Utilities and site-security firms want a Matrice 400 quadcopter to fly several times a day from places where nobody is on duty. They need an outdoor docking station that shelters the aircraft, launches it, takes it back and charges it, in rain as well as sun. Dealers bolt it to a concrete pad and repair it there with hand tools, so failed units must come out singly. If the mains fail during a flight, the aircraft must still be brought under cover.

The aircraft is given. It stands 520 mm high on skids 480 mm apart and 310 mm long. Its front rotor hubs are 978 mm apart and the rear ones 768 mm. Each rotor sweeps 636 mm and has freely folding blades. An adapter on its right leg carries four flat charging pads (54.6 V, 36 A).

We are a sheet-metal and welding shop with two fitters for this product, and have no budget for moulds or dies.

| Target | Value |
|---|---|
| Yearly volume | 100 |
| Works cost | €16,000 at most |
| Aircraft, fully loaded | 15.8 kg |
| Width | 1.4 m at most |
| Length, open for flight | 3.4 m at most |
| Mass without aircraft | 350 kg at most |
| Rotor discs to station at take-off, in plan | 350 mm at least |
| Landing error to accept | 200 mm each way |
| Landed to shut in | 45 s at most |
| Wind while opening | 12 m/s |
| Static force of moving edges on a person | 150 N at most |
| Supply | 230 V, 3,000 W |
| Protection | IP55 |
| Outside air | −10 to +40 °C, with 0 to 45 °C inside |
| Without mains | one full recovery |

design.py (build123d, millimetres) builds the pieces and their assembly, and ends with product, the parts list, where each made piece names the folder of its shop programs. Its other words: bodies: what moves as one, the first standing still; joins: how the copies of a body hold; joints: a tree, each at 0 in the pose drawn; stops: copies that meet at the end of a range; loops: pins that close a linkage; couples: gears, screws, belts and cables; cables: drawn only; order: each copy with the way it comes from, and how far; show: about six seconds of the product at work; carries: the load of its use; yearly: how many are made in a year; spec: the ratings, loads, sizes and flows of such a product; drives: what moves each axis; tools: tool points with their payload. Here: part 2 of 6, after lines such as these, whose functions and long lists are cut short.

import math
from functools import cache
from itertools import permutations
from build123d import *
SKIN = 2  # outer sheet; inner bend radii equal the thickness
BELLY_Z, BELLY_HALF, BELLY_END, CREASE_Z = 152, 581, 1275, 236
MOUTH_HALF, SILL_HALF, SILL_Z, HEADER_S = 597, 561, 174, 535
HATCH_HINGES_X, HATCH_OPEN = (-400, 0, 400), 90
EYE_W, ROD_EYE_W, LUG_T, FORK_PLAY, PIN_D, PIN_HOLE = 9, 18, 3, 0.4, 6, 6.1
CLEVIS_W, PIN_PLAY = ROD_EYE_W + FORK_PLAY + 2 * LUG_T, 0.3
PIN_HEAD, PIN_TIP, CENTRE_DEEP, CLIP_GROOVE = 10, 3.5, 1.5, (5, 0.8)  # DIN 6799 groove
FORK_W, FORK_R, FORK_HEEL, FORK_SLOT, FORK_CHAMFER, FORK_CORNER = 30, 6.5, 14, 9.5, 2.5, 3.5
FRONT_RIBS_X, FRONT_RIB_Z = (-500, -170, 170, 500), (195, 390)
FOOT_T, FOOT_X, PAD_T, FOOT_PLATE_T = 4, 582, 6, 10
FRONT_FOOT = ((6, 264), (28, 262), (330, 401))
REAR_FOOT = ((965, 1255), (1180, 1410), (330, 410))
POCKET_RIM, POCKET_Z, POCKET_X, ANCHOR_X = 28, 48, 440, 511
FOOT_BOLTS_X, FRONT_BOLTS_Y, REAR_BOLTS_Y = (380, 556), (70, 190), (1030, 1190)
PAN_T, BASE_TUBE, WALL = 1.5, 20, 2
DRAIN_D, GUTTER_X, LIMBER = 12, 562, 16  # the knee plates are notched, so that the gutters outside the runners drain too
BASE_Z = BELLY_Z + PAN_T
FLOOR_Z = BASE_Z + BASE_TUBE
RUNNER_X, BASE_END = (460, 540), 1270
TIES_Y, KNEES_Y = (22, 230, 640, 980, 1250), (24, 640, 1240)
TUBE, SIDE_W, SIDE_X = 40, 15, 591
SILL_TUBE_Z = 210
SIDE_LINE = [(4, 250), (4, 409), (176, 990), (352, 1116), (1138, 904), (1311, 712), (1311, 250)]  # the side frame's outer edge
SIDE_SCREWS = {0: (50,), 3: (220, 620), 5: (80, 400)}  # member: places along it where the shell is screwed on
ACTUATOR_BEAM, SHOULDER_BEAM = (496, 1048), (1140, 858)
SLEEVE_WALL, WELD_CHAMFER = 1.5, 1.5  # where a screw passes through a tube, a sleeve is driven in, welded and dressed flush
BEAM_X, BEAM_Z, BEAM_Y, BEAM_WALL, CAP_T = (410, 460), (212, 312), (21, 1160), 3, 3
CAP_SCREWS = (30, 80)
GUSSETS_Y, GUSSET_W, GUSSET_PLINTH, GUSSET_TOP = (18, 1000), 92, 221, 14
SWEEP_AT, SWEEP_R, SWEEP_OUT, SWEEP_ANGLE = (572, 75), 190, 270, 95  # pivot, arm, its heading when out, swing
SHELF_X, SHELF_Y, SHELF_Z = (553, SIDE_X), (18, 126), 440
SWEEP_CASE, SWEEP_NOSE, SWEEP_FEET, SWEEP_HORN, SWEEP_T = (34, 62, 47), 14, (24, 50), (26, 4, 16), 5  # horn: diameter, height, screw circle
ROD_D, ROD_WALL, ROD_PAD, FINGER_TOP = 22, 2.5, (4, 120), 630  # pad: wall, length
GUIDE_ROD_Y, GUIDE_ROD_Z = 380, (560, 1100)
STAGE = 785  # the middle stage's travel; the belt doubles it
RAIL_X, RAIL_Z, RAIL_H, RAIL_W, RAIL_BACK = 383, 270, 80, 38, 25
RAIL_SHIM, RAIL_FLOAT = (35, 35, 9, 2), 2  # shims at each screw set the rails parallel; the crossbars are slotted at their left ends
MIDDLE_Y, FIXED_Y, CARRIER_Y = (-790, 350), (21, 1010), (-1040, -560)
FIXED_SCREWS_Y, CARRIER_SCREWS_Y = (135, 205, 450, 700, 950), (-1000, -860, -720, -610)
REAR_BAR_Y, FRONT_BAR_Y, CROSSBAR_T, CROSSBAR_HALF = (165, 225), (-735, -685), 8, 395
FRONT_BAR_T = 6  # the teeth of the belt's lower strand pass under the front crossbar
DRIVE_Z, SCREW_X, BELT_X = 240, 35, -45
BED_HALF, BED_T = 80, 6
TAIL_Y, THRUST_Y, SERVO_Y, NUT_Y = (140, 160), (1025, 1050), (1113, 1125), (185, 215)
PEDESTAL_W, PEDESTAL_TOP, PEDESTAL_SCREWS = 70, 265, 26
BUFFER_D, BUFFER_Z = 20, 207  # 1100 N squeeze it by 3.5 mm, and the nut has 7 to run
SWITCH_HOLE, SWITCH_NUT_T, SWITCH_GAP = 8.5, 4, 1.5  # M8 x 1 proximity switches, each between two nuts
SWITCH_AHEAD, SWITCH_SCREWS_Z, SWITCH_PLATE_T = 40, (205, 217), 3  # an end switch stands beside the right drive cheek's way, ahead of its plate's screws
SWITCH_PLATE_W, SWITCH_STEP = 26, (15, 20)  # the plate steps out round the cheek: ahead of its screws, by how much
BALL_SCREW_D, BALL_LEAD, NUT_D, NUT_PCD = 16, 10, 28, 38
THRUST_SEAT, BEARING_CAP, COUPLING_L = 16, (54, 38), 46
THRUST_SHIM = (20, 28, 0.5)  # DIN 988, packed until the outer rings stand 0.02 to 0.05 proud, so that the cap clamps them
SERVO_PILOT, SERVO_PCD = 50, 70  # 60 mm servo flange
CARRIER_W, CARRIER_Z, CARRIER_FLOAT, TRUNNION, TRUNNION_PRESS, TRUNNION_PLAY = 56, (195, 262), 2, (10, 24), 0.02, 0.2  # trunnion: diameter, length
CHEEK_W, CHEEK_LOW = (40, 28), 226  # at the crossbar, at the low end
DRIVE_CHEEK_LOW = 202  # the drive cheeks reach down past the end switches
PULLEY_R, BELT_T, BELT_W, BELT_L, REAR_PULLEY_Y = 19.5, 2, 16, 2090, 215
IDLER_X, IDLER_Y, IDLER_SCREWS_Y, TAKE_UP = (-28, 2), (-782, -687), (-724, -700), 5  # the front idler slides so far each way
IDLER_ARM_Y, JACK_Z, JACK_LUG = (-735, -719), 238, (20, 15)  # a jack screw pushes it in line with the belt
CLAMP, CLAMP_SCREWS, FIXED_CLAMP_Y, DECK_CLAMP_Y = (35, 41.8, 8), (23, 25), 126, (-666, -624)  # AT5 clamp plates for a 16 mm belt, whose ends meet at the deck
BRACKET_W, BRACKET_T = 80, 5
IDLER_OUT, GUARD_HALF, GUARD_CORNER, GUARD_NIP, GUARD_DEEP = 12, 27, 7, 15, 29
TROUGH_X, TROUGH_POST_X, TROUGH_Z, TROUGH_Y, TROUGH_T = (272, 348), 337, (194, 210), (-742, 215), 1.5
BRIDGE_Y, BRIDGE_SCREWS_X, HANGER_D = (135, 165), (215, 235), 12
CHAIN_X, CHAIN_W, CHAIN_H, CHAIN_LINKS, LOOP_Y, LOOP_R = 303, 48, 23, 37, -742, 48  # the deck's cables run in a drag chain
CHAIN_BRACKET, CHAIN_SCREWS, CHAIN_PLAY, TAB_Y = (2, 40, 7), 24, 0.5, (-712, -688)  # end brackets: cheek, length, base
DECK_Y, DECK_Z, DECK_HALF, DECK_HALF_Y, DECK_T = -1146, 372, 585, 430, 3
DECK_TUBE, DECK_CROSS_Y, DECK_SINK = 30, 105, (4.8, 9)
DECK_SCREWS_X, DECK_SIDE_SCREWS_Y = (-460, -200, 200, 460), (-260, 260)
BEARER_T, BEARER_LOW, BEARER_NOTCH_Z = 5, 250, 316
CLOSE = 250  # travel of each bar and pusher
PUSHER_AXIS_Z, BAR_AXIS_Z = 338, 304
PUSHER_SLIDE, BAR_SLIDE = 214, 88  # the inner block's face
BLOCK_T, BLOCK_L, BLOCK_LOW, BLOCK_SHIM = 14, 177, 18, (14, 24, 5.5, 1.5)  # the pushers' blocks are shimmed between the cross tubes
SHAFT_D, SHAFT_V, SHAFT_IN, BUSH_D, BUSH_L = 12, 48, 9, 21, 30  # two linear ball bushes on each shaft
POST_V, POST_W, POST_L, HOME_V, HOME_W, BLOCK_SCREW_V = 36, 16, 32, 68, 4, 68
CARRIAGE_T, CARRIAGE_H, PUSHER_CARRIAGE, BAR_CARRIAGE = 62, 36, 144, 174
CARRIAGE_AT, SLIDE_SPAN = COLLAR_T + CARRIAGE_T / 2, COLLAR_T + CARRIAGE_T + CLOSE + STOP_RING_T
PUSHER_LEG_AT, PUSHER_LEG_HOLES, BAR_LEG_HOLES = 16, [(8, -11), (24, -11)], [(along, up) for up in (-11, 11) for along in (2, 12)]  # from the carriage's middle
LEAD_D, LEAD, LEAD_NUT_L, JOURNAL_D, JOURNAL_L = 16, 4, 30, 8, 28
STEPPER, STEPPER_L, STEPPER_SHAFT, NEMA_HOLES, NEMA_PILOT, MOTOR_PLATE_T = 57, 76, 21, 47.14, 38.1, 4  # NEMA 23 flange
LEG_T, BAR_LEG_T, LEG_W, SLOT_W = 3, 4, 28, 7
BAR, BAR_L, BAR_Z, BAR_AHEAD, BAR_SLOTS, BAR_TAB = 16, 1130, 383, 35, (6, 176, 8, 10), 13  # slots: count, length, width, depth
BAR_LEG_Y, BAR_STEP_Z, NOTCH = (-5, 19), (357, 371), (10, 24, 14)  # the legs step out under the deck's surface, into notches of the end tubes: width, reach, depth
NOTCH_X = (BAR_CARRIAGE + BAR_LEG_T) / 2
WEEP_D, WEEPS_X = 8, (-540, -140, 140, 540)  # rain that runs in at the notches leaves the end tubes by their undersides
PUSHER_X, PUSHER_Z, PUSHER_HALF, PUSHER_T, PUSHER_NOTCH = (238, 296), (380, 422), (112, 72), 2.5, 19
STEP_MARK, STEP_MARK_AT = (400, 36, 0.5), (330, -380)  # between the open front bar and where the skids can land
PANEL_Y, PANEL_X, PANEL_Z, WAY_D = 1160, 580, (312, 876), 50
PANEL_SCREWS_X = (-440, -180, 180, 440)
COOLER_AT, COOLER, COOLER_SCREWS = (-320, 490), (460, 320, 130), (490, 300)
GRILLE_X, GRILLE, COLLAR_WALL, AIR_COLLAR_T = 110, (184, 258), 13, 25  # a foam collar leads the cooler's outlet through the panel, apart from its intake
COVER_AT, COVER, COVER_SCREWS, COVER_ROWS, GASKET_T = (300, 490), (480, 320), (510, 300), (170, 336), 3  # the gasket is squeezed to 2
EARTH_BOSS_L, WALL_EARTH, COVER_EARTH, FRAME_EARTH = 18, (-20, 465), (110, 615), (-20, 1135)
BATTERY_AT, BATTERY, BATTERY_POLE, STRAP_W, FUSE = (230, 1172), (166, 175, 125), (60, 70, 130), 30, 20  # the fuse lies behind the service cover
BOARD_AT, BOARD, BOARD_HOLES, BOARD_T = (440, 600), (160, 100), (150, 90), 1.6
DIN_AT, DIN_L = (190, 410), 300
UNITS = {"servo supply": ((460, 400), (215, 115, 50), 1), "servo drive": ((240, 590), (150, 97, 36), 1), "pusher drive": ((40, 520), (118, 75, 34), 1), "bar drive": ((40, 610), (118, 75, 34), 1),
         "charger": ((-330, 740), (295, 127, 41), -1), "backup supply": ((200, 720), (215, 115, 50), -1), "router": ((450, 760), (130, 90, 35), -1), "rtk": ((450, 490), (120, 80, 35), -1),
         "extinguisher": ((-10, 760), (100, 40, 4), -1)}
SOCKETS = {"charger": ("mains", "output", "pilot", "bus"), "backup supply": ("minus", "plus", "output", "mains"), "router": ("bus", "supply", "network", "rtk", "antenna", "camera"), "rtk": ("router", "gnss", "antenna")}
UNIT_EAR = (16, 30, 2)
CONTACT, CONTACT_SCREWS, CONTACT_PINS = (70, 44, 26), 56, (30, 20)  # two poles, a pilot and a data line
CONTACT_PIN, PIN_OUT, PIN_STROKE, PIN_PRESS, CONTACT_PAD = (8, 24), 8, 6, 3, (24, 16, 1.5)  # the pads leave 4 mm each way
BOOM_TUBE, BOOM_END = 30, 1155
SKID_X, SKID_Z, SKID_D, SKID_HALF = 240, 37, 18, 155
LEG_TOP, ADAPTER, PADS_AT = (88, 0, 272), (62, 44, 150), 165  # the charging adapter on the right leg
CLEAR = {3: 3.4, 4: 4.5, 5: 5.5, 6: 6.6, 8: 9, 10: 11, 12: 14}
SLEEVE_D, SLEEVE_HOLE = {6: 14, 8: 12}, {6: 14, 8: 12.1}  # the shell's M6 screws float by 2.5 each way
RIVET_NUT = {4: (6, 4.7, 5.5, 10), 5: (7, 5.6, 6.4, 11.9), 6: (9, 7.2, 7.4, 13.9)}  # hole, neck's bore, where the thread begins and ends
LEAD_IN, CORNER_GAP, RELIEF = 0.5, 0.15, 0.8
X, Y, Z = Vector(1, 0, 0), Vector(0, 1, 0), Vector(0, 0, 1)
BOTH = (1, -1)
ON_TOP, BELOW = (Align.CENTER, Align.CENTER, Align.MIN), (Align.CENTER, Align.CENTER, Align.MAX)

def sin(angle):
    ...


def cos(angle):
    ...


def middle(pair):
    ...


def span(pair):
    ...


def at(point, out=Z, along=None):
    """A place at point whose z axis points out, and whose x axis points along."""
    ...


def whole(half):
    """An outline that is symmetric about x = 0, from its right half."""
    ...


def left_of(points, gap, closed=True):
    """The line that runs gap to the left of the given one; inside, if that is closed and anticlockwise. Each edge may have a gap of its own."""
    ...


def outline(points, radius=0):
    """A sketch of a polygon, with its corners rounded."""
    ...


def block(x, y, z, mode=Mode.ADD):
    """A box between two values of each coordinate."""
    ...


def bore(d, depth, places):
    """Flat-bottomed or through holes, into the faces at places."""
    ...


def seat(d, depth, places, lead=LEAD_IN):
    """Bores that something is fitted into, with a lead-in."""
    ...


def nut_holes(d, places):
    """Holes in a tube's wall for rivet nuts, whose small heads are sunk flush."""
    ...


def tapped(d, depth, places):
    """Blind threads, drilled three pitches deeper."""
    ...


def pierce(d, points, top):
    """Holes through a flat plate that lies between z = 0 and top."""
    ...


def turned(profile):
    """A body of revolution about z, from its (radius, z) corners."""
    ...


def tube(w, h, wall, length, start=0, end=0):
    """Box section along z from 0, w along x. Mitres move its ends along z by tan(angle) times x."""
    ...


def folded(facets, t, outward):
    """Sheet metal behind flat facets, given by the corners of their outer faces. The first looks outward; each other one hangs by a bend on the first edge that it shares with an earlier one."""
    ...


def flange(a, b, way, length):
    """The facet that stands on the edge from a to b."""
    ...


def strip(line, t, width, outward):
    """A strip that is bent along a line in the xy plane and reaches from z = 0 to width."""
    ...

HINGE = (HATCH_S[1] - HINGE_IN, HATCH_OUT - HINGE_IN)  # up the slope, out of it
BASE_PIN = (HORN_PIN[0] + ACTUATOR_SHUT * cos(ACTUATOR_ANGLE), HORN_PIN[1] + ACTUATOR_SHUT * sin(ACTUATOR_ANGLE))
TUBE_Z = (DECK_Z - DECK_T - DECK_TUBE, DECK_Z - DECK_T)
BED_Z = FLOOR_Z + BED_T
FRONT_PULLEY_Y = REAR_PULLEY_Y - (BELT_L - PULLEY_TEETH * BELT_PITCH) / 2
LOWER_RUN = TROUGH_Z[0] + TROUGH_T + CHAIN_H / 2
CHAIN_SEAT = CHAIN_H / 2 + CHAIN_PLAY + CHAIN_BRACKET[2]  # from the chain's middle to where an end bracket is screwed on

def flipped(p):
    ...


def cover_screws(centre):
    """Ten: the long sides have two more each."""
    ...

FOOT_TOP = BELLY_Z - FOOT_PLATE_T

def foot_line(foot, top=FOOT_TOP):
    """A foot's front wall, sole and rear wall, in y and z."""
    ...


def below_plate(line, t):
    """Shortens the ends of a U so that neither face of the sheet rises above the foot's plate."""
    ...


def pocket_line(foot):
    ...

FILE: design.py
def foot_shell(foot):
    line = below_plate(foot_line(foot), FOOT_T)
    inner_x = lambda z: foot[2][1] + (foot[2][0] - foot[2][1]) * (z - PAD_T) / (FOOT_TOP - PAD_T)
    outer, inner = [Vector(FOOT_X, y, z) for y, z in line], [Vector(inner_x(z), y, z) for y, z in line]
    walls = [[outer[k], outer[k + 1], inner[k + 1], inner[k]] for k in (1, 0, 2)]
    back_line = left_of(foot_line(foot), FOOT_T + 2.5, closed=False)
    on = lambda a, b, z: Vector(inner_x(z), a[0] + (b[0] - a[0]) * (z - a[1]) / (b[1] - a[1]), z)
    low, high = PAD_T + 3 * FOOT_T, FOOT_TOP - 2.2
    front, rear = on(*back_line[:2], low), on(*back_line[2:], low)
    front.Y, rear.Y = max(front.Y, inner[1].Y + 10), min(rear.Y, inner[2].Y - 24 * (foot[0][1] < foot[1][1]) - 8)
    back = [inner[1], inner[2], Vector(inner_x(PAD_T + 1), rear.Y, PAD_T + 1), rear, on(*back_line[2:], high), on(*back_line[:2], high), front, Vector(inner_x(PAD_T + 1), front.Y, PAD_T + 1)]
    with BuildPart() as part:
        folded([*walls, back], FOOT_T, -Z)
        bore(CLEAR[12], FOOT_T, [Pos(ANCHOR_X, anchor_y(foot), PAD_T + FOOT_T)])  # M12 ground anchor
    return part.part


def anchor_y(foot):
    return foot[1][0] + 70


def foot_face(foot):
    inner = left_of(foot_line(foot), FOOT_T, closed=False)
    top = lambda a, b: (a[0] + (b[0] - a[0]) * (FOOT_TOP - a[1]) / (b[1] - a[1]), FOOT_TOP)
    with BuildPart() as part:
        with BuildSketch() as face:
            Polygon(top(*inner[:2]), inner[1], inner[2], top(*inner[2:]), *pocket_line(foot)[::-1], align=None)
            fillet(face.vertices().group_by(Axis.Y)[0], FOOT_T + 0.5)
            fillet(face.vertices().filter_by_position(Axis.Y, POCKET_Z - 1, POCKET_Z + 1), 2 * SKIN)
        extrude(amount=FOOT_T)
    return part.part


def foot_pocket(foot):
    with BuildPart() as part:
        strip(below_plate(pocket_line(foot), SKIN), SKIN, FOOT_X - POCKET_X, -X - Y * 0.1)
        bore(30, SKIN, [at((anchor_y(foot), POCKET_Z + SKIN, (FOOT_X - POCKET_X) / 2), Y)])  # for the anchor's socket
    return part.part


def foot_plate(foot, bolts_y):
    with BuildPart() as part:
        block((foot[2][0], FOOT_X), foot[0], (0, FOOT_PLATE_T))
        with BuildSketch():
            with Locations((middle(FOOT_BOLTS_X), middle(foot[0]))):
                RectangleRounded(span(FOOT_BOLTS_X) - 36, span(foot[0]) - 80, 10)
        extrude(amount=FOOT_PLATE_T, mode=Mode.SUBTRACT)
        pierce(10, [(x, y) for x in FOOT_BOLTS_X for y in bolts_y], FOOT_PLATE_T)
    return part.part


def foot_pad(foot):
    with BuildPart() as part:
        extrude(outline([(foot[2][1] + 2, foot[1][0] + 2), (FOOT_X, foot[1][0] + 2), (FOOT_X, foot[1][1] - 6), (foot[2][1] + 2, foot[1][1] - 6)], 5), PAD_T)
        pierce(CLEAR[12], [(ANCHOR_X, anchor_y(foot))], PAD_T)
    return part.part


def make_front_right_foot():
    return foot_shell(FRONT_FOOT)


def make_front_left_foot():
    return mirror(foot_shell(FRONT_FOOT), Plane.YZ)


def make_rear_right_foot():
    return foot_shell(REAR_FOOT)


def make_rear_left_foot():
    return mirror(foot_shell(REAR_FOOT), Plane.YZ)


def make_front_foot_face():
    return foot_face(FRONT_FOOT)


def make_rear_foot_face():
    return foot_face(REAR_FOOT)


def make_front_foot_pocket():
    return foot_pocket(FRONT_FOOT)


def make_rear_foot_pocket():
    return foot_pocket(REAR_FOOT)


def make_front_foot_plate():
    return foot_plate(FRONT_FOOT, FRONT_BOLTS_Y)


def make_rear_foot_plate():
    return foot_plate(REAR_FOOT, REAR_BOLTS_Y)


def make_front_foot_pad():
    return foot_pad(FRONT_FOOT)


def make_rear_foot_pad():
    return foot_pad(REAR_FOOT)


# ================================================================ Frame: steel tube and plate, welded in a jig but for beams and gussets
SIDE_AXIS = left_of(SIDE_LINE, -TUBE / 2, closed=False)
FLOOR_SCREWS = [(x, y) for x in (110, 430) for y in (TIES_Y[0], TIES_Y[2], TIES_Y[4])]
BED_SCREWS = [(side * (BED_HALF - 12), y) for side in BOTH for y in TIES_Y]
STRAP_SCREWS = [(BATTERY_AT[0] + side * (BATTERY[0] / 2 + 16), BATTERY_AT[1]) for side in BOTH]
CAP_HOLES = [(a * CAP_SCREWS[0] / 2, b * CAP_SCREWS[1] / 2) for a in BOTH for b in BOTH]


def side_way(k):
    return Vector(0, *SIDE_AXIS[k + 1]) - Vector(0, *SIDE_AXIS[k])


def side_mitres(k):
    turn = lambda j: side_way(j - 1).get_angle(side_way(j)) / 2 if 0 < j < 6 else 0
    return -turn(k), turn(k + 1)


def side_place(k, side):
    way = side_way(k).normalized()
    return at((side * (SIDE_X + SIDE_W / 2), *SIDE_AXIS[k]), way, X.cross(way))


def side_member(k):
    with BuildPart() as part:
        tube(TUBE, SIDE_W, WALL, side_way(k).length, *side_mitres(k))
        if k in SIDE_SCREWS:
            seat(SLEEVE_HOLE[6], WALL, [at((0, side * SIDE_W / 2, z), Y * side) for z in SIDE_SCREWS[k] for side in BOTH], WELD_CHAMFER)
    return part.part


def make_front_post():
    return side_member(0)


def make_sloping_post():
    return side_member(1)


def make_front_rafter():
    return side_member(2)


def make_long_rafter():
    return side_member(3)


def make_rear_rafter():
    return side_member(4)


def make_rear_post():
    return side_member(5)


def make_side_sill():
    with BuildPart() as part:
        tube(TUBE, SIDE_W, WALL, SIDE_LINE[6][0] - SIDE_LINE[0][0] - 7, 0, 20)
    return part.part


def make_runner():
    with BuildPart() as part:
        tube(span(RUNNER_X), BASE_TUBE, WALL, BASE_END - SKIN)
    return part.part


def make_base_tie():
    """Its top takes the rivet nuts for the drive bed and the floor."""
    with BuildPart() as part:
        tube(TUBE, BASE_TUBE, WALL, 2 * RUNNER_X[0])
        top = lambda xs: [at((0, BASE_TUBE / 2, RUNNER_X[0] + side * x), Y) for x in xs for side in BOTH]
        nut_holes(6, top([BED_SCREWS[0][0]]))
        nut_holes(4, top({x for x, y in FLOOR_SCREWS}))
    return part.part


def make_knee_plate():
    with BuildPart() as part:
        edge = SIDE_X + SIDE_W
        extrude(outline([(RUNNER_X[1], BASE_Z), (BELLY_HALF - 4, BASE_Z), (edge, SILL_TUBE_Z - 4), (edge, SILL_TUBE_Z), (560, SILL_TUBE_Z), (RUNNER_X[1] + 2, FLOOR_Z), (RUNNER_X[1], FLOOR_Z)]), FOOT_T)
        pierce(LIMBER, [(GUTTER_X, BASE_Z)], FOOT_T)
    return part.part


def cross_tube(half, panel=False):
    tube(TUBE, TUBE, WALL, 2 * half)
    if panel:
        nut_holes(5, [at((TUBE / 2, 0, half + x), X) for x in PANEL_SCREWS_X])


def make_header_tube():
    with BuildPart() as part:
        cross_tube(SIDE_X)
        bore(SLEEVE_HOLE[6], TUBE, [at((HINGE[0] - HEADER_S - TUBE / 2, TUBE / 2, SIDE_X + x), Y) for x in HATCH_HINGES_X])
    return part.part


def make_actuator_beam():
    with BuildPart() as part:
        cross_tube(SIDE_X)
    return part.part


def make_shoulder_beam():
    with BuildPart() as part:
        cross_tube(SIDE_X, panel=True)
    return part.part


def make_panel_beam():
    with BuildPart() as part:
        cross_tube(BEAM_X[1], panel=True)
        nut_holes(5, [at((FRAME_EARTH[1] - SHOULDER_BEAM[0], TUBE / 2, BEAM_X[1] + FRAME_EARTH[0]), Y)])
    return part.part


def make_actuator_lug():
    high = ACTUATOR_BEAM[1] - TUBE / 2 - BASE_PIN[1]
    with BuildPart() as part:
        with BuildSketch():
            with BuildLine():
                Polyline((10, 0), (17.5, high), (-17.5, high), (-10, 0))
                ThreePointArc((-10, 0), (0, -10), (10, 0))
            make_face()
        extrude(amount=LUG_T)
        pierce(PIN_HOLE, [(0, 0)], LUG_T)
    return part.part


def round_tube(d, wall, length):
    with BuildPart() as part:
        Cylinder(d / 2, length, align=ON_TOP)
        bore(d - 2 * wall, length, [Pos(0, 0, length)])
    return part.part


def make_beam_sleeve():
    return round_tube(SLEEVE_D[8], SLEEVE_WALL, span(BEAM_X))


def make_post_sleeve():
    return round_tube(SLEEVE_D[6], SLEEVE_WALL, SIDE_W)


def make_header_sleeve():
    return round_tube(SLEEVE_D[6], SLEEVE_WALL, TUBE)


def make_guide_rod():
    """Keeps a front rotor's rear blade off the door while the sweeper folds the other."""
    return round_tube(ROD_D, ROD_WALL, span(GUIDE_ROD_Z))


def make_rod_pad():
    return round_tube(ROD_D + 2 * ROD_PAD[0], *ROD_PAD)


SWEEP_ARM_Z = SHELF_Z + SWEEP_CASE[2] + SWEEP_HORN[1]
SWEEP_FOOT_HOLES = [(a * SWEEP_FEET[0] / 2, SWEEP_CASE[1] / 2 - SWEEP_NOSE + b * SWEEP_FEET[1] / 2) for a in BOTH for b in BOTH]
SWEEP_HORN_HOLES = [(SWEEP_HORN[2] / 2 * cos(a), SWEEP_HORN[2] / 2 * sin(a)) for a in range(45, 360, 90)]


def make_sweeper_shelf():
    """Welded to the sloping post; the left one is turned over."""
    with BuildPart() as part:
        block(SHELF_X, SHELF_Y, (0, FOOT_T))
        pierce(CLEAR[3], [(SWEEP_AT[0] + x, SWEEP_AT[1] + y) for x, y in SWEEP_FOOT_HOLES], FOOT_T)
    return part.part


def make_sweeper_arm():
    """It swings under the blades."""
    with BuildPart() as part:
        with BuildSketch():
            with Locations((SWEEP_R / 2, 0)):
                SlotCenterToCenter(SWEEP_R, ROD_D + 2 * ROD_PAD[0])
        extrude(amount=SWEEP_T)
        pierce(CLEAR[3], SWEEP_HORN_HOLES, SWEEP_T)
    return part.part


def make_sweeper_finger():
    return round_tube(ROD_D, ROD_WALL, FINGER_TOP - SWEEP_ARM_Z - SWEEP_T)


def make_rail_beam():
    with BuildPart() as part:
        tube(span(BEAM_X), span(BEAM_Z), BEAM_WALL, span(BEAM_Y))
        bore(SLEEVE_HOLE[8], span(BEAM_X), [at((span(BEAM_X) / 2, middle(BEAM_Z) - RAIL_Z, y - BEAM_Y[0]), X) for y in FIXED_SCREWS_Y])
    return part.part


def make_beam_plug():
    with BuildPart() as part:
        with BuildSketch():
            RectangleRounded(span(BEAM_X) - 2 * BEAM_WALL - 0.2, span(BEAM_Z) - 2 * BEAM_WALL - 0.2, 2)
        extrude(amount=FOOT_T)
        pierce(4, CAP_HOLES, FOOT_T)
    return part.part


def make_beam_cap():
    with BuildPart() as part:
        with BuildSketch():
            RectangleRounded(span(BEAM_X), span(BEAM_Z), 2)
        extrude(amount=CAP_T)
        pierce(CLEAR[4], CAP_HOLES, CAP_T)
    return part.part


GUSSET_LINE = [(RUNNER_X[1] - 2, FLOOR_Z), (RUNNER_X[1] - 2, GUSSET_PLINTH), (BEAM_X[1] + GUSSET_TOP, BEAM_Z[1]), (BEAM_X[1], BEAM_Z[1])]


def make_gusset_cheek():
    with BuildPart() as part:
        extrude(outline([(BEAM_X[1], FLOOR_Z), *GUSSET_LINE]), FOOT_T)
    return part.part


def make_gusset_cover():
    with BuildPart() as part:
        strip(GUSSET_LINE, SKIN, GUSSET_W - 2 * FOOT_T, X)
    return part.part


def make_floor_sheet():
    """One blank for both sides; the left one is turned over."""
    with BuildPart() as part:
        block((BED_HALF, RUNNER_X[0] - 1), (SIDE_LINE[0][0], BASE_END), (0, SKIN))
        pierce(CLEAR[4], FLOOR_SCREWS, SKIN)
        pierce(5.4, STRAP_SCREWS + [(x, middle(BRIDGE_Y)) for x in BRIDGE_SCREWS_X], SKIN)  # M4 clinch nuts
        pierce(10, [(370, y) for y in (130, 430, 810)], SKIN)  # drains
    return part.part


# ================================================================ Drawer drive: ball screw under the middle stage, belt to the deck
PEDESTAL_HOLES = [(SCREW_X + side * PEDESTAL_SCREWS, middle(ys)) for ys in (TAIL_Y, THRUST_Y, SERVO_Y) for side in BOTH]
NUT_HOLES = [(NUT_PCD / 2 * cos(a), NUT_PCD / 2 * sin(a)) for a in range(45, 360, 90)]
SERVO_HOLES = [(SERVO_PCD / 2 * cos(a), SERVO_PCD / 2 * sin(a)) for a in range(45, 360, 90)]
CLAMP_HOLES = [(a * CLAMP_SCREWS[0] / 2, b * CLAMP_SCREWS[1] / 2) for a in BOTH for b in BOTH]
DECK_CLAMP_HOLES = [(BELT_X + x, plate + y) for plate in DECK_CLAMP_Y for x, y in CLAMP_HOLES]
CHAIN_HOLES_X = [CHAIN_X + side * CHAIN_SCREWS / 2 for side in BOTH]
STRAND_Z = (DRIVE_Z - PULLEY_R - BELT_T, DRIVE_Z + PULLEY_R + BELT_T)  # the belt's outer faces


def make_drive_bed():
    with BuildPart() as part:
        block((-BED_HALF, BED_HALF), (SIDE_LINE[0][0], BASE_END), (0, BED_T))
        pierce(CLEAR[6], BED_SCREWS + PEDESTAL_HOLES[:4], BED_T)
        pierce(CLEAR[5], PEDESTAL_HOLES[4:], BED_T)
        pierce(5, [(BELT_X + x, FIXED_CLAMP_Y + y) for x, y in CLAMP_HOLES], BED_T)
    return part.part


BEARING_CAP_HOLES = [(a * (BEARING_CAP[0] / 2 - 7), b * (BEARING_CAP[1] / 2 - 7)) for a in BOTH for b in BOTH]


def pedestal(t, top, thread):
    """A block that stands on the bed; the screw's axis is its z axis, and its working face lies at z = 0."""
    block((-PEDESTAL_W / 2, PEDESTAL_W / 2), (BED_Z - DRIVE_Z, top - DRIVE_Z), (-t, 0))
    tapped(thread, 2 * thread + 2, [at((side * PEDESTAL_SCREWS, BED_Z - DRIVE_Z, -t / 2), -Y) for side in BOTH])


def end_stop_holes(t, side):
    """For the buffer, and for the switch plate on the cabinet's right side."""
    bore(6, t, [Pos(0, BUFFER_Z - DRIVE_Z, 0)])
    tapped(4, 9, [at((side * PEDESTAL_W / 2, z - DRIVE_Z, -t / 2), X * side) for z in SWITCH_SCREWS_Z])


def make_tail_block():
    with BuildPart() as part:
        pedestal(span(TAIL_Y), PEDESTAL_TOP, 6)
        seat(26, 12, [Pos()])  # 6000, free to float
        bore(22, span(TAIL_Y), [Pos()])
        end_stop_holes(span(TAIL_Y), -1)
    return part.part


def make_thrust_block():
    t = span(THRUST_Y)
    with BuildPart() as part:
        pedestal(t, PEDESTAL_TOP, 6)
        seat(28, THRUST_SEAT + THRUST_SHIM[2], [at((0, 0, -t), -Z)])  # two 7001, back to back, on their shims
        bore(24, t, [Pos()])
        bore(5, t, [Pos(*p) for p in BEARING_CAP_HOLES])
        end_stop_holes(t, 1)
    return part.part


def make_bearing_cap():
    """Holds the thrust bearings' outer rings against their shoulder."""
    with BuildPart() as part:
        with BuildSketch():
            RectangleRounded(*BEARING_CAP, 5)
        extrude(amount=CAP_T)
        pierce(24, [(0, 0)], CAP_T)
        pierce(CLEAR[5], BEARING_CAP_HOLES, CAP_T)
    return part.part


def make_servo_plate():
    with BuildPart() as part:
        pedestal(span(SERVO_Y), DRIVE_Z + 34, 5)
        seat(SERVO_PILOT + 0.1, span(SERVO_Y), [Pos(), at((0, 0, -span(SERVO_Y)), -Z)])
        bore(5, span(SERVO_Y), [Pos(*p) for p in SERVO_HOLES])
    return part.part


def make_switch_plate():
    """Holds an end switch beside the right drive cheek, which runs past it. Its foot lies on the bearing block at x = 0."""
    ahead, out = SWITCH_STEP
    with BuildPart() as part:
        strip([(0, -8), (0, ahead), (out, ahead), (out, SWITCH_AHEAD + 11)], SWITCH_PLATE_T, SWITCH_PLATE_W, -X)
        bore(CLEAR[4], SWITCH_PLATE_T, [at((0, 0, (SWITCH_PLATE_W + up * span(SWITCH_SCREWS_Z)) / 2), -X) for up in BOTH])
        bore(SWITCH_HOLE, SWITCH_PLATE_T, [at((out, SWITCH_AHEAD, SWITCH_PLATE_W / 2), -X)])
    return part.part


def make_nut_carrier():
    """Its origin is on the screw's axis, in the face toward the front."""
    t, half = span(NUT_Y), CARRIER_W / 2
    with BuildPart() as part:
        block((-half, half), [z - DRIVE_Z for z in CARRIER_Z], (-t, 0))
        seat(NUT_D + 0.1, t, [Pos(), at((0, 0, -t), -Z)])
        bore(5, t, [Pos(*p) for p in NUT_HOLES])
        seat(TRUNNION[0] - TRUNNION_PRESS, half, [at((side * half, 0, -t / 2), X * side) for side in BOTH])
    return part.part


def make_drive_cheek():
    """Welded under the rear crossbar; a trunnion of the nut carrier stands in its slot, and its prongs trip the end switches."""
    (top, low), y = CHEEK_W, middle(NUT_Y)
    with BuildPart() as part:
        with BuildSketch():
            add(outline([(y + u, z) for u, z in whole([(low / 2, DRIVE_CHEEK_LOW), (top / 2, RAIL_Z + RAIL_H / 2)])], 1))
            with Locations((y, DRIVE_CHEEK_LOW)):
                SlotCenterToCenter(2 * (DRIVE_Z + 2 * CARRIER_FLOAT - DRIVE_CHEEK_LOW), TRUNNION[0] + TRUNNION_PLAY, rotation=90, mode=Mode.SUBTRACT)
        extrude(amount=CROSSBAR_T)
    return part.part


def make_idler_cheek():
    """Welded under the rear crossbar; the rear idler is screwed to it."""
    (top, low), under = CHEEK_W, RAIL_Z + RAIL_H / 2
    with BuildPart() as part:
        extrude(outline([(REAR_PULLEY_Y - low / 2, CHEEK_LOW), (REAR_PULLEY_Y + low / 2, CHEEK_LOW), (REAR_BAR_Y[1], under), (REAR_BAR_Y[1] - top, under)], 1), CROSSBAR_T)
        pierce(8, [(REAR_PULLEY_Y, DRIVE_Z)], CROSSBAR_T)
    return part.part


def make_idler_block():
    """Its arm reaches in between the belt's strands, to the jack screw."""
    high, (left, right), (front, rear), tip = 2 * (DRIVE_Z - RAIL_Z + RAIL_H / 2), IDLER_X, IDLER_Y, BELT_X - JACK_LUG[0] / 2
    with BuildPart() as part:
        with BuildSketch():
            add(outline([(left, front), (right, front), (right, rear), (left, rear), (left, IDLER_ARM_Y[1]), (tip, IDLER_ARM_Y[1]), (tip, IDLER_ARM_Y[0]), (left, IDLER_ARM_Y[0])], 6))
            with Locations(*((middle(IDLER_X), y) for y in IDLER_SCREWS_Y)):
                SlotCenterToCenter(2 * TAKE_UP, CLEAR[6], rotation=90, mode=Mode.SUBTRACT)
        extrude(amount=high)
        bore(8, span(IDLER_X), [at((left, FRONT_PULLEY_Y, high / 2), -X)])
    return part.part


def make_jack_lug():
    with BuildPart() as part:
        block((-JACK_LUG[0] / 2, JACK_LUG[0] / 2), (0, JACK_LUG[1]), (0, CROSSBAR_T))
        pierce(6, [(0, JACK_Z - RAIL_Z + RAIL_H / 2)], CROSSBAR_T)
    return part.part


def make_idler_guard():
    """Boxes a pulley in; the narrow flange, toward +x, stands between the belt's strands and keeps fingers out of the nip."""
    side = GUARD_HALF - GUARD_CORNER
    face = [(x, y, SKIN) for y, x in whole([(side, -GUARD_HALF), (GUARD_HALF, -side), (GUARD_HALF, side), (GUARD_NIP, GUARD_HALF)])]
    with BuildPart() as part:
        folded([face, *(flange(face[k], face[(k + 1) % 8], -Z, GUARD_DEEP) for k in (1, 3, 5, 7))], SKIN, Z)
        pierce(CLEAR[8], [(0, 0)], SKIN)
    return part.part


def crossbar(ys, t):
    block((-CROSSBAR_HALF, CROSSBAR_HALF), ys, (0, t))
    pierce(CLEAR[6], [*crossbar_screws(ys)[:2], (TROUGH_POST_X, middle(ys))], t)
    with BuildSketch() as slots:
        with Locations(*crossbar_screws(ys)[2:]):
            SlotCenterToCenter(2 * RAIL_FLOAT, CLEAR[6])
    extrude(slots.sketch, t, mode=Mode.SUBTRACT)


def crossbar_screws(ys):
    return [(side * RAIL_X, y) for side in BOTH for y in (ys[0] + 10, ys[1] - 10)]


def make_rear_crossbar():
    with BuildPart() as part:
        crossbar(REAR_BAR_Y, CROSSBAR_T)
    return part.part


def make_front_crossbar():
    with BuildPart() as part:
        crossbar(FRONT_BAR_Y, FRONT_BAR_T)
        pierce(6, [(middle(IDLER_X), y) for y in IDLER_SCREWS_Y], FRONT_BAR_T)
    return part.part


def clamp_plate(high):
    with BuildPart() as part:
        Box(*CLAMP[:2], high, align=ON_TOP)
        pierce(CLEAR[5], CLAMP_HOLES, high)
    return part.part


def make_belt_anchor():
    return clamp_plate(STRAND_Z[0] - BED_Z)


def make_belt_clamp():  # bought
    return clamp_plate(CLAMP[2])


def make_belt_bracket():
    """Welded to the deck's rear tube; it pulls the deck with 350 N, and with 550 N before the coupling lets go."""
    wall = DECK_Y + DECK_HALF_Y
    corner = [(BELT_X + side * BRACKET_W / 2, wall, STRAND_Z[1]) for side in BOTH]
    with BuildPart() as part:
        folded([flange(*corner, Y, DECK_CLAMP_Y[1] + CLAMP[1] / 2 - wall), flange(*corner, Z, TUBE_Z[1] - 6 - STRAND_Z[1])], BRACKET_T, -Z)
        bore(5, BRACKET_T, [Pos(*hole, STRAND_Z[1] + BRACKET_T) for hole in DECK_CLAMP_HOLES])
    return part.part


def make_cable_trough():
    """The drag chain lies in it."""
    (left, right), (low, high), (front, rear) = TROUGH_X, TROUGH_Z, TROUGH_Y
    floor = [(left, front, low), (right, front, low), (right, rear, low), (left, rear, low)]
    with BuildPart() as part:
        folded([floor, flange(floor[1], floor[2], Z, high - low), flange(floor[3], floor[0], Z, high - low)], TROUGH_T, -Z)
    return part.part


def hanger(top):
    """Stands on the trough's floor, and is screwed to a crossbar."""
    length = top - TROUGH_Z[0] - TROUGH_T
    with BuildPart() as part:
        Cylinder(HANGER_D / 2, length, align=ON_TOP)
        tapped(6, 12, [Pos(0, 0, length)])
    return part.part


def make_short_hanger():
    return hanger(RAIL_Z - RAIL_H / 2 - FRONT_BAR_T)


def make_long_hanger():
    return hanger(RAIL_Z + RAIL_H / 2)


def make_cable_bridge():
    """The drag chain's fixed end hangs under it."""
    floor, top = FLOOR_Z + SKIN, LOWER_RUN + CHAIN_SEAT
    with BuildPart() as part:
        strip([(BRIDGE_SCREWS_X[0] - 10, floor), (255, floor), (255, top), (CHAIN_X + CHAIN_W / 2, top)], SKIN, span(BRIDGE_Y), -Y)
        bore(CLEAR[4], SKIN, [at((x, z, span(BRIDGE_Y) / 2), -Y) for xs, z in ((BRIDGE_SCREWS_X, floor), (CHAIN_HOLES_X, top)) for x in xs])
    return part.part


# ================================================================ Deck
END_TUBE_Y, SIDE_TUBE_X = DECK_HALF_Y - DECK_TUBE / 2, DECK_HALF - DECK_TUBE / 2
PUSHER_BLOCKS_X, BAR_BLOCKS_Y = ((start - BLOCK_T / 2, start + SLIDE_SPAN + BLOCK_T / 2) for start in (PUSHER_SLIDE, BAR_SLIDE))
DECK_SCREWS = [(x, side * y) for x in DECK_SCREWS_X for y in (DECK_CROSS_Y, END_TUBE_Y) for side in BOTH] + [(side * SIDE_TUBE_X, y) for y in DECK_SIDE_SCREWS_Y for side in BOTH]
LEG_X, BEARER_X = PUSHER_SLIDE + CARRIAGE_AT + PUSHER_LEG_AT, RAIL_X - RAIL_BACK - RAIL_SHIM[3] - BEARER_T


def deck_tube(half, screws, inward=0):
    """A tube of the deck's frame, its top toward +y. An end tube has the deck's middle toward inward along x. Gives the places of holes in its walls."""
    tube(DECK_TUBE, DECK_TUBE, WALL, 2 * half)
    wall = lambda way, xs: [at(way * (DECK_TUBE / 2) + Z * (half + x), way) for x in xs]
    nut_holes(4, wall(Y, screws))
    if inward:
        aside = Pos(inward * (END_TUBE_Y - BAR_BLOCKS_Y[1]), 0)
        bore(10, WALL, [aside * place for place in wall(Y, (-BLOCK_SCREW_V, BLOCK_SCREW_V))])
        bore(CLEAR[5], WALL, [aside * place for place in wall(-Y, (-BLOCK_SCREW_V, BLOCK_SCREW_V))])
        bore(WEEP_D, WALL, wall(-Y, WEEPS_X))
        with BuildSketch(Plane.XZ.offset(-DECK_TUBE / 2)) as notches:
            with Locations(*((inward * DECK_TUBE / 2, half + side * NOTCH_X) for side in BOTH)):
                SlotOverall(2 * NOTCH[1], NOTCH[0])
        extrude(notches.sketch, NOTCH[2], mode=Mode.SUBTRACT)
    return wall


def make_deck_front_tube():
    with BuildPart() as part:
        wall = deck_tube(DECK_HALF, DECK_SCREWS_X, 1)
        bore(11, WALL, wall(X, FRONT_RIBS_X))
        bore(CLEAR[6], WALL, wall(-X, FRONT_RIBS_X))
    return part.part


def make_deck_rear_tube():
    with BuildPart() as part:
        deck_tube(DECK_HALF, DECK_SCREWS_X, -1)
    return part.part

def make_deck_cross_tube():
    xs = [side * x for x in PUSHER_BLOCKS_X for side in BOTH]
    with BuildPart() as part:
        wall = deck_tube(DECK_HALF - DECK_TUBE, DECK_SCREWS_X)
        bore(10, WALL, wall(X, xs))
        bore(CLEAR[5], WALL, wall(-X, xs))
    return part.part


def make_deck_side_tube():
    with BuildPart() as part:
        deck_tube(DECK_HALF_Y - DECK_TUBE, DECK_SIDE_SCREWS_Y)
    return part.part


def make_deck_tube_plug():
    with BuildPart() as part:
        Box(*[DECK_TUBE - 2 * WALL - 0.2] * 2, WALL, align=ON_TOP)
    return part.part


def make_block_tab():
    """Welded along a cross tube; a bar's inner block hangs under it."""
    half = BLOCK_SCREW_V + 10
    with BuildPart() as part:
        block((-half, half), (BAR_SLIDE - BLOCK_T, DECK_CROSS_Y - DECK_TUBE / 2), (0, FOOT_T))
        pierce(CLEAR[5], [(side * BLOCK_SCREW_V, BAR_BLOCKS_Y[0]) for side in BOTH], FOOT_T)
    return part.part


def make_deck_bearer():
    top, notch, (front, rear) = TUBE_Z[0], DECK_CROSS_Y - DECK_TUBE / 2 + 2, [y - DECK_Y for y in CARRIER_Y]
    with BuildPart() as part:
        extrude(outline([(5 - DECK_HALF_Y, top), (5 - DECK_HALF_Y, top - 24), (front - 20, BEARER_LOW), (rear, BEARER_LOW), (rear, RAIL_Z + 28), (DECK_HALF_Y + 40, RAIL_Z + 28), (DECK_HALF_Y, top),
                         (notch, top), (notch, BEARER_NOTCH_Z), (-notch, BEARER_NOTCH_Z), (-notch, top)], 2.5), BEARER_T)
        pierce(CLEAR[8], [(y - DECK_Y, RAIL_Z) for y in CARRIER_SCREWS_Y], BEARER_T)
    return part.part


def make_cable_tab():
    """The drag chain's moving end stands on it."""
    with BuildPart() as part:
        block((CHAIN_X - CHAIN_W / 2, BEARER_X), TAB_Y, (0, FOOT_T))
        pierce(CLEAR[4], [(x, middle(TAB_Y)) for x in CHAIN_HOLES_X], FOOT_T)
    return part.part


def make_deck_plate():
    with BuildPart() as part:
        with BuildSketch():
            RectangleRounded(2 * DECK_HALF, 2 * DECK_HALF_Y, 3)
            with GridLocations(2 * LEG_X + CLOSE, PUSHER_CARRIAGE + LEG_T, 2, 2):
                SlotOverall(CLOSE + LEG_W + 12, SLOT_W, mode=Mode.SUBTRACT)
            with GridLocations(2 * NOTCH_X, 2 * (BAR_SLIDE + CARRIAGE_AT) + CLOSE + BAR_LEG_Y[0] + BAR_TAB_Y[1], 2, 2):
                SlotOverall(CLOSE + BAR_TAB_Y[1] - BAR_LEG_Y[0] + 6, SLOT_W, rotation=90, mode=Mode.SUBTRACT)
        extrude(amount=DECK_T)
        with Locations(*((x, y, DECK_T) for x, y in DECK_SCREWS)):
            CounterSinkHole(DECK_SINK[0] / 2, DECK_SINK[1] / 2, counter_sink_angle=90)
    return part.part


def make_no_step_mark():
    with BuildPart() as part:
        Box(*STEP_MARK, align=ON_TOP)
    return part.part


def end_block(top):
    """One end of a centring slide: the screw's axis is z, the face toward the carriage lies at z = 0, y is up."""
    block((-BLOCK_L / 2, BLOCK_L / 2), (-BLOCK_LOW, top), (-BLOCK_T, 0))
    seat(22, 7, [Pos()])  # 608
    bore(18, BLOCK_T, [Pos()])
    seat(SHAFT_D, SHAFT_IN, [Pos(side * SHAFT_V, 0) for side in BOTH])
    bore(5, BLOCK_T, [Pos(side * POST_V, POST_W) for side in BOTH])
    bore(SWITCH_HOLE, BLOCK_T, [Pos(HOME_V, HOME_W)])


def make_pusher_block():
    with BuildPart() as part:
        end_block(TUBE_Z[1] - PUSHER_AXIS_Z)
        tapped(5, 12, [at((side * BLOCK_L / 2, middle(TUBE_Z) - PUSHER_AXIS_Z, -BLOCK_T / 2), X * side) for side in BOTH])
    return part.part


def make_bar_block():
    with BuildPart() as part:
        end_block(TUBE_Z[0] - BAR_AXIS_Z)
        tapped(5, 12, [at((side * BLOCK_SCREW_V, TUBE_Z[0] - BAR_AXIS_Z, -BLOCK_T / 2), Y) for side in BOTH])
    return part.part


def carriage(length, leg_holes):
    with BuildPart() as part:
        Box(length, CARRIAGE_H, CARRIAGE_T)
        faces = lambda *vs: [at((v, 0, side * CARRIAGE_T / 2), Z * side) for v in vs for side in BOTH]
        outer, inner = faces(0)
        seat(NUT_D + 0.1, LEAD_NUT_L + 2, [inner])
        seat(LEAD_D + 4, CARRIAGE_T / 2, [outer])
        seat(BUSH_D, BUSH_L, faces(SHAFT_V, -SHAFT_V))
        bore(SHAFT_D + 4, CARRIAGE_T / 2, faces(SHAFT_V, -SHAFT_V))
        tapped(5, 12, [inner * Pos(side * NUT_PCD / 2, 0) for side in BOTH])
        tapped(5, 11, [at((side * length / 2, up, along), X * side) for side in BOTH for along, up in leg_holes])
    return part.part


def make_pusher_carriage():
    return carriage(PUSHER_CARRIAGE, PUSHER_LEG_HOLES)


def make_bar_carriage():
    return carriage(BAR_CARRIAGE, BAR_LEG_HOLES)


NEMA_PATTERN = [(a * NEMA_HOLES / 2, b * NEMA_HOLES / 2) for a in BOTH for b in BOTH]


def make_motor_plate():
    half = STEPPER / 2
    with BuildPart() as part:
        extrude(outline(whole([(half + 1, -half - 1), (POST_V + 9, POST_W - 7), (POST_V + 9, half + 1)]), 2), MOTOR_PLATE_T)
        pierce(NEMA_PILOT + 0.3, [(0, 0)], MOTOR_PLATE_T)
        pierce(CLEAR[4], NEMA_PATTERN, MOTOR_PLATE_T)
        pierce(CLEAR[5], [(side * POST_V, POST_W) for side in BOTH], MOTOR_PLATE_T)
    return part.part


def make_motor_post():
    return round_tube(10, 2, POST_L)


MOTOR_FACE = -BLOCK_T - POST_L - MOTOR_PLATE_T  # along a slide, from its inner block's face
LINK_ENDS = (PUSHER_SLIDE + MOTOR_FACE - STEPPER_L - STEPPER_SHAFT - 1, JOURNAL_L + 1 - PUSHER_SLIDE)


def make_link_shaft():
    with BuildPart() as part:
        Cylinder(JOURNAL_D / 2, LINK_ENDS[0] - LINK_ENDS[1], align=ON_TOP)
    return part.part


def make_long_bar():
    count, length, width, deep = BAR_SLOTS
    with BuildPart() as part:
        Box(BAR_L, BAR, BAR, align=ON_TOP)
        with BuildSketch(Plane.XY.offset(BAR)):
            with GridLocations(length + 11, 0, count, 1):
                SlotOverall(length, width)
        extrude(amount=-deep, mode=Mode.SUBTRACT)
        pierce(CLEAR[4], [(x + BAR_TAB, 0) for x in BAR_LEGS_X], BAR)
    return part.part


BAR_LEGS_X = (BAR_CARRIAGE / 2, -BAR_CARRIAGE / 2 - BAR_LEG_T)
BAR_TAB_Y = (BAR_AHEAD - BAR / 2 + 1.5, BAR_AHEAD + BAR / 2)  # above the deck, leg and tab stay behind the bar's face


def make_bar_leg():
    """y runs outward from the carriage's middle."""
    low, top, (inner, outer), (under, over) = BAR_AXIS_Z - CARRIAGE_H / 2, BAR_Z - BAR_LEG_T, BAR_LEG_Y, BAR_STEP_Z
    with BuildPart() as part:
        extrude(Plane.YZ * outline([(inner, low), (outer, low), (outer, under), (BAR_TAB_Y[1], under), (BAR_TAB_Y[1], top), (BAR_TAB_Y[0], top), (BAR_TAB_Y[0], over), (inner, over)], 1), BAR_LEG_T)
        bore(CLEAR[5], BAR_LEG_T, [at((0, along, BAR_AXIS_Z + up), -X) for along, up in BAR_LEG_HOLES])
    return part.part


def make_bar_tab():
    """Welded on a leg's top; the bar is screwed to it."""
    with BuildPart() as part:
        extrude(outline([(-4, BAR_TAB_Y[0]), (BAR_TAB + 7, BAR_TAB_Y[0]), (BAR_TAB + 7, BAR_TAB_Y[1]), (-4, BAR_TAB_Y[1])], 1), BAR_LEG_T)
        pierce(4, [(BAR_TAB, BAR_AHEAD)], BAR_LEG_T)
    return part.part


def make_pusher():
    """Its top reaches over the skid tube and locks the aircraft down."""
    (inner, outer), (low, top), (long, short) = PUSHER_X, PUSHER_Z, PUSHER_HALF
    roof = [(x, y, top) for y, x in whole([(long, outer), (long, inner), (24, inner), (16, inner + PUSHER_NOTCH)])]
    face = [(outer, y, z) for y, z in whole([(long, top), (long, top - 14), (short, low)])]
    with BuildPart() as part:
        folded([roof, face], PUSHER_T, Z)
        high, deep = top - 14, low + 7
        windows = [[(side * y, z) for y, z in [(a, deep), (a + 19, deep), (a + 39, high), (a + 20, high)]] for a in (9, 43) for side in BOTH] + [[(0, deep + 4), (15, high), (-15, high)]]
        for window in windows:
            extrude(Plane.YZ.offset(outer) * outline(window, 1.5), -PUSHER_T, mode=Mode.SUBTRACT)
    return part.part


def make_pusher_leg():
    low, top, half, nose = PUSHER_AXIS_Z - CARRIAGE_H / 2, PUSHER_Z[1] - PUSHER_T, LEG_W / 2, SKID_X + SKID_D / 2
    with BuildPart() as part:
        with BuildSketch():
            Polygon((LEG_X - half, low), (LEG_X + half, low), (LEG_X + half, top), (nose, top), (nose, top - 18), (LEG_X - half, top - 34), align=None)
            with Locations((LEG_X, top - 24)):
                SlotOverall(28, 9, rotation=90, mode=Mode.SUBTRACT)
        extrude(amount=LEG_T)
        pierce(CLEAR[5], [(LEG_X - PUSHER_LEG_AT + along, PUSHER_AXIS_Z + up) for along, up in PUSHER_LEG_HOLES], LEG_T)
    return part.part


def pin(fork):
    """A headed pin through a fork of that width, grooved for a clip; its head lies under z = 0."""
    r, head, root, grip = (PIN_D - 0.05) / 2, PIN_HEAD / 2, CLIP_GROOVE[0] / 2, fork + PIN_PLAY
    groove, tip = grip + CLIP_GROOVE[1], grip + PIN_TIP
    with BuildPart() as part:
        turned([(0, -2), (head - LEAD_IN, -2), (head, LEAD_IN - 2), (head, 0), (r, 0), (r, grip), (root, grip), (root, groove), (r, groove), (r, tip - LEAD_IN), (r - LEAD_IN, tip),
                (CENTRE_DEEP * math.tan(math.radians(30)), tip), (0, tip - CENTRE_DEEP)])
    return part.part


def make_hinge_pin():
    return pin(FORK_W)


def make_actuator_pin():
    return pin(CLEVIS_W)


# ================================================================ Electrical bay
PANEL_SCREWS = [(x, z) for x in PANEL_SCREWS_X for z in (BEAM_Z[1] + TUBE / 2, SHOULDER_BEAM[1])]
BOARD_POSTS = [(a * BOARD_HOLES[0] / 2, b * BOARD_HOLES[1] / 2) for a in BOTH for b in BOTH] + [(0, side * 27) for side in BOTH]
DIN_SCREWS = [(DIN_AT[0] + side * (DIN_L / 2 - 12), DIN_AT[1]) for side in BOTH]
PANEL_WAYS, EARTH_STUD = [(-70, 668), (370, 680)], (-20, 410)


def unit_holes(name):
    return [side * (UNITS[name][1][0] / 2 + (UNIT_EAR[0] / 2 if name in SOCKETS else -20)) for side in BOTH]


UNIT_SCREWS = [((p[0] + x, p[1]), side) for name, (p, _, side) in UNITS.items() if name not in SOCKETS for x in unit_holes(name)]
EAR_SCREWS = [(UNITS[name][0][0] + x, UNITS[name][0][1]) for name in SOCKETS for x in unit_holes(name)]


def make_electrical_panel():
    with BuildPart() as part:
        with BuildSketch():
            with Locations((0, middle(PANEL_Z))):
                RectangleRounded(2 * PANEL_X, span(PANEL_Z), 5)
            with Locations(COOLER_AT):
                with GridLocations(2 * GRILLE_X, 26, 2, 9):
                    SlotOverall(GRILLE[0] - 10, 16, mode=Mode.SUBTRACT)  # the cooler's air, out and back
        extrude(amount=SKIN)
        pierce(CLEAR[5], PANEL_SCREWS, SKIN)
        pierce(CLEAR[4], [p for p, _ in UNIT_SCREWS], SKIN)
        pierce(5.4, DIN_SCREWS + EAR_SCREWS, SKIN)  # M4 clinch nuts
        pierce(CLEAR[5], [EARTH_STUD], SKIN)
        pierce(4.2, [(BOARD_AT[0] + x, BOARD_AT[1] + y) for x, y in BOARD_POSTS], SKIN)
        pierce(WAY_D, PANEL_WAYS, SKIN)
    return part.part


def make_air_collar():
    with BuildPart() as part:
        with BuildSketch():
            Rectangle(GRILLE[0] + 2 * COLLAR_WALL, GRILLE[1] + 2 * COLLAR_WALL)
            Rectangle(*GRILLE, mode=Mode.SUBTRACT)
        extrude(amount=AIR_COLLAR_T)
    return part.part


def make_controller_board():
    with BuildPart() as part:
        with BuildSketch():
            Rectangle(*BOARD)
        extrude(amount=BOARD_T)
        pierce(3.2, BOARD_POSTS, BOARD_T)
    return part.part


STRUT = (Vector(SKID_X, 0, SKID_Z) - Vector(LEG_TOP)).normalized()
PADS = at(flipped(Vector(LEG_TOP) + STRUT * PADS_AT) + Y * ADAPTER[0] / 2, Y, flipped(STRUT))  # on the aircraft
CONTACT_SEAT = Pos(0, DECK_Y + 2 * STAGE, DECK_Z) * PADS * Pos(0, 0, CONTACT_PAD[2] + PIN_OUT - PIN_PRESS + CONTACT[2]) * Rot(180, 0, 0)
BOOM_AT = CONTACT_SEAT.position + Y * FOOT_T
PIN_PATTERN = [(a * CONTACT_PINS[0] / 2, b * CONTACT_PINS[1] / 2) for a in BOTH for b in BOTH]


def boom_tube(length):
    with BuildPart() as part:
        tube(BOOM_TUBE, BOOM_TUBE, WALL, length)
    return part.part


def make_contact_boom():
    """It reaches forward under the rear blades."""
    return boom_tube(BOOM_END - BOOM_AT.Y)


def make_boom_post():
    return boom_tube(BOOM_AT.Z - BOOM_TUBE / 2 - BEAM_Z[1] - TUBE)


def make_boom_plate():
    with BuildPart() as part:
        with BuildSketch():
            RectangleRounded(CONTACT[0], CONTACT[1] + 6, 4)
        extrude(amount=FOOT_T)
        pierce(CLEAR[4], [(side * CONTACT_SCREWS / 2, 0) for side in BOTH], FOOT_T)
    return part.part


def make_battery_strap():
    """Screwed down on both sides of the battery, with a lip over each end."""
    w, half, deep, top, foot = STRAP_W / 2, BATTERY[0] / 2 + SKIN + 0.1, BATTERY[1] / 2 + SKIN + 0.1, BATTERY[2] + SKIN, STRAP_SCREWS[0][0] - BATTERY_AT[0]
    cross = [(x, y, top) for x, y in whole([(w, -deep), (w, -w), (half, -w), (half, w), (w, w), (w, deep)])]
    legs = [flange(cross[k], cross[k + 1], -Z, BATTERY[2]) for k in (2, 8)]
    with BuildPart() as part:
        folded([cross, *legs, *(flange(*leg[2:], X * side, foot + 10 - half) for leg, side in zip(legs, BOTH)), *(flange(cross[k], cross[k - 1], -Z, 22) for k in (0, 6))], SKIN, Z)
        bore(CLEAR[4], SKIN, [Pos(side * foot, 0, SKIN) for side in BOTH])
    return part.part


def cover_blank(t):
    with BuildSketch() as blank:
        RectangleRounded(COVER_SCREWS[0] + 26, COVER_ROWS[1] + 26, 10)
    extrude(blank.sketch, t)
    pierce(CLEAR[5], cover_screws((0, 0)), t)


def make_service_cover():
    with BuildPart() as part:
        cover_blank(SKIN)
    return part.part


def make_cover_gasket():
    with BuildPart() as part:
        cover_blank(GASKET_T)
        with BuildSketch():
            RectangleRounded(*COVER, 10)
        extrude(amount=GASKET_T, mode=Mode.SUBTRACT)
    return part.part


# ================================================================ Bought: fasteners and bearings
def socket(af, top, deep):
    with BuildSketch(Plane.XY.offset(top)) as hexagon:
        RegularPolygon(af / 2, 6, major_radius=False)
    extrude(hexagon.sketch, -deep, mode=Mode.SUBTRACT)


def shank(d, length):
    return [(0, -length), (0.39 * d, -length), (d / 2, 0.12 * d - length)]


@cache
def make_cap_screw(d, length):  # ISO 4762
    head, key = {3: (5.5, 2.5), 4: (7, 3), 5: (8.5, 4), 6: (10, 5), 8: (13, 6), 10: (16, 8)}[d]
    with BuildPart() as part:
        turned([*shank(d, length), (d / 2, 0), (head / 2, 0), (head / 2, 0.9 * d), (0.45 * head, d), (0, d)])
        socket(key, d, 0.55 * d)
    return part.part


@cache
def make_button_screw(d, length):  # ISO 7380
    head, key = {4: (7.6, 2.5), 5: (9.5, 3), 6: (10.5, 4)}[d]
    with BuildPart() as part:
        turned([*shank(d, length), (d / 2, 0), (head / 2, 0), (head / 2, 0.08 * d), (0.45 * head, 0.22 * d), (0.34 * head, 0.43 * d), (0.24 * head, 0.55 * d), (0, 0.55 * d)])
        socket(key, 0.55 * d, 0.4 * d)
    return part.part


def make_sunk_screw(length):  # ISO 10642 M4
    with BuildPart() as part:
        turned([*shank(4, length), (2, -2.48), (4.48, 0), (0, 0)])
        socket(2.5, 0, 1.8)
    return part.part


@cache
def make_rivet_nut(d):
    """It fills its hole; the collar that folds up behind the wall is left undrawn"""
    hole, neck, start, end = RIVET_NUT[d]
    with BuildPart() as part:
        turned([(neck / 2, 0), (hole / 2 + LEAD_IN, 0), (hole / 2, -LEAD_IN), (hole / 2, -end), (d / 2, -end), (d / 2, -start), (neck / 2, -start)])
    return part.part
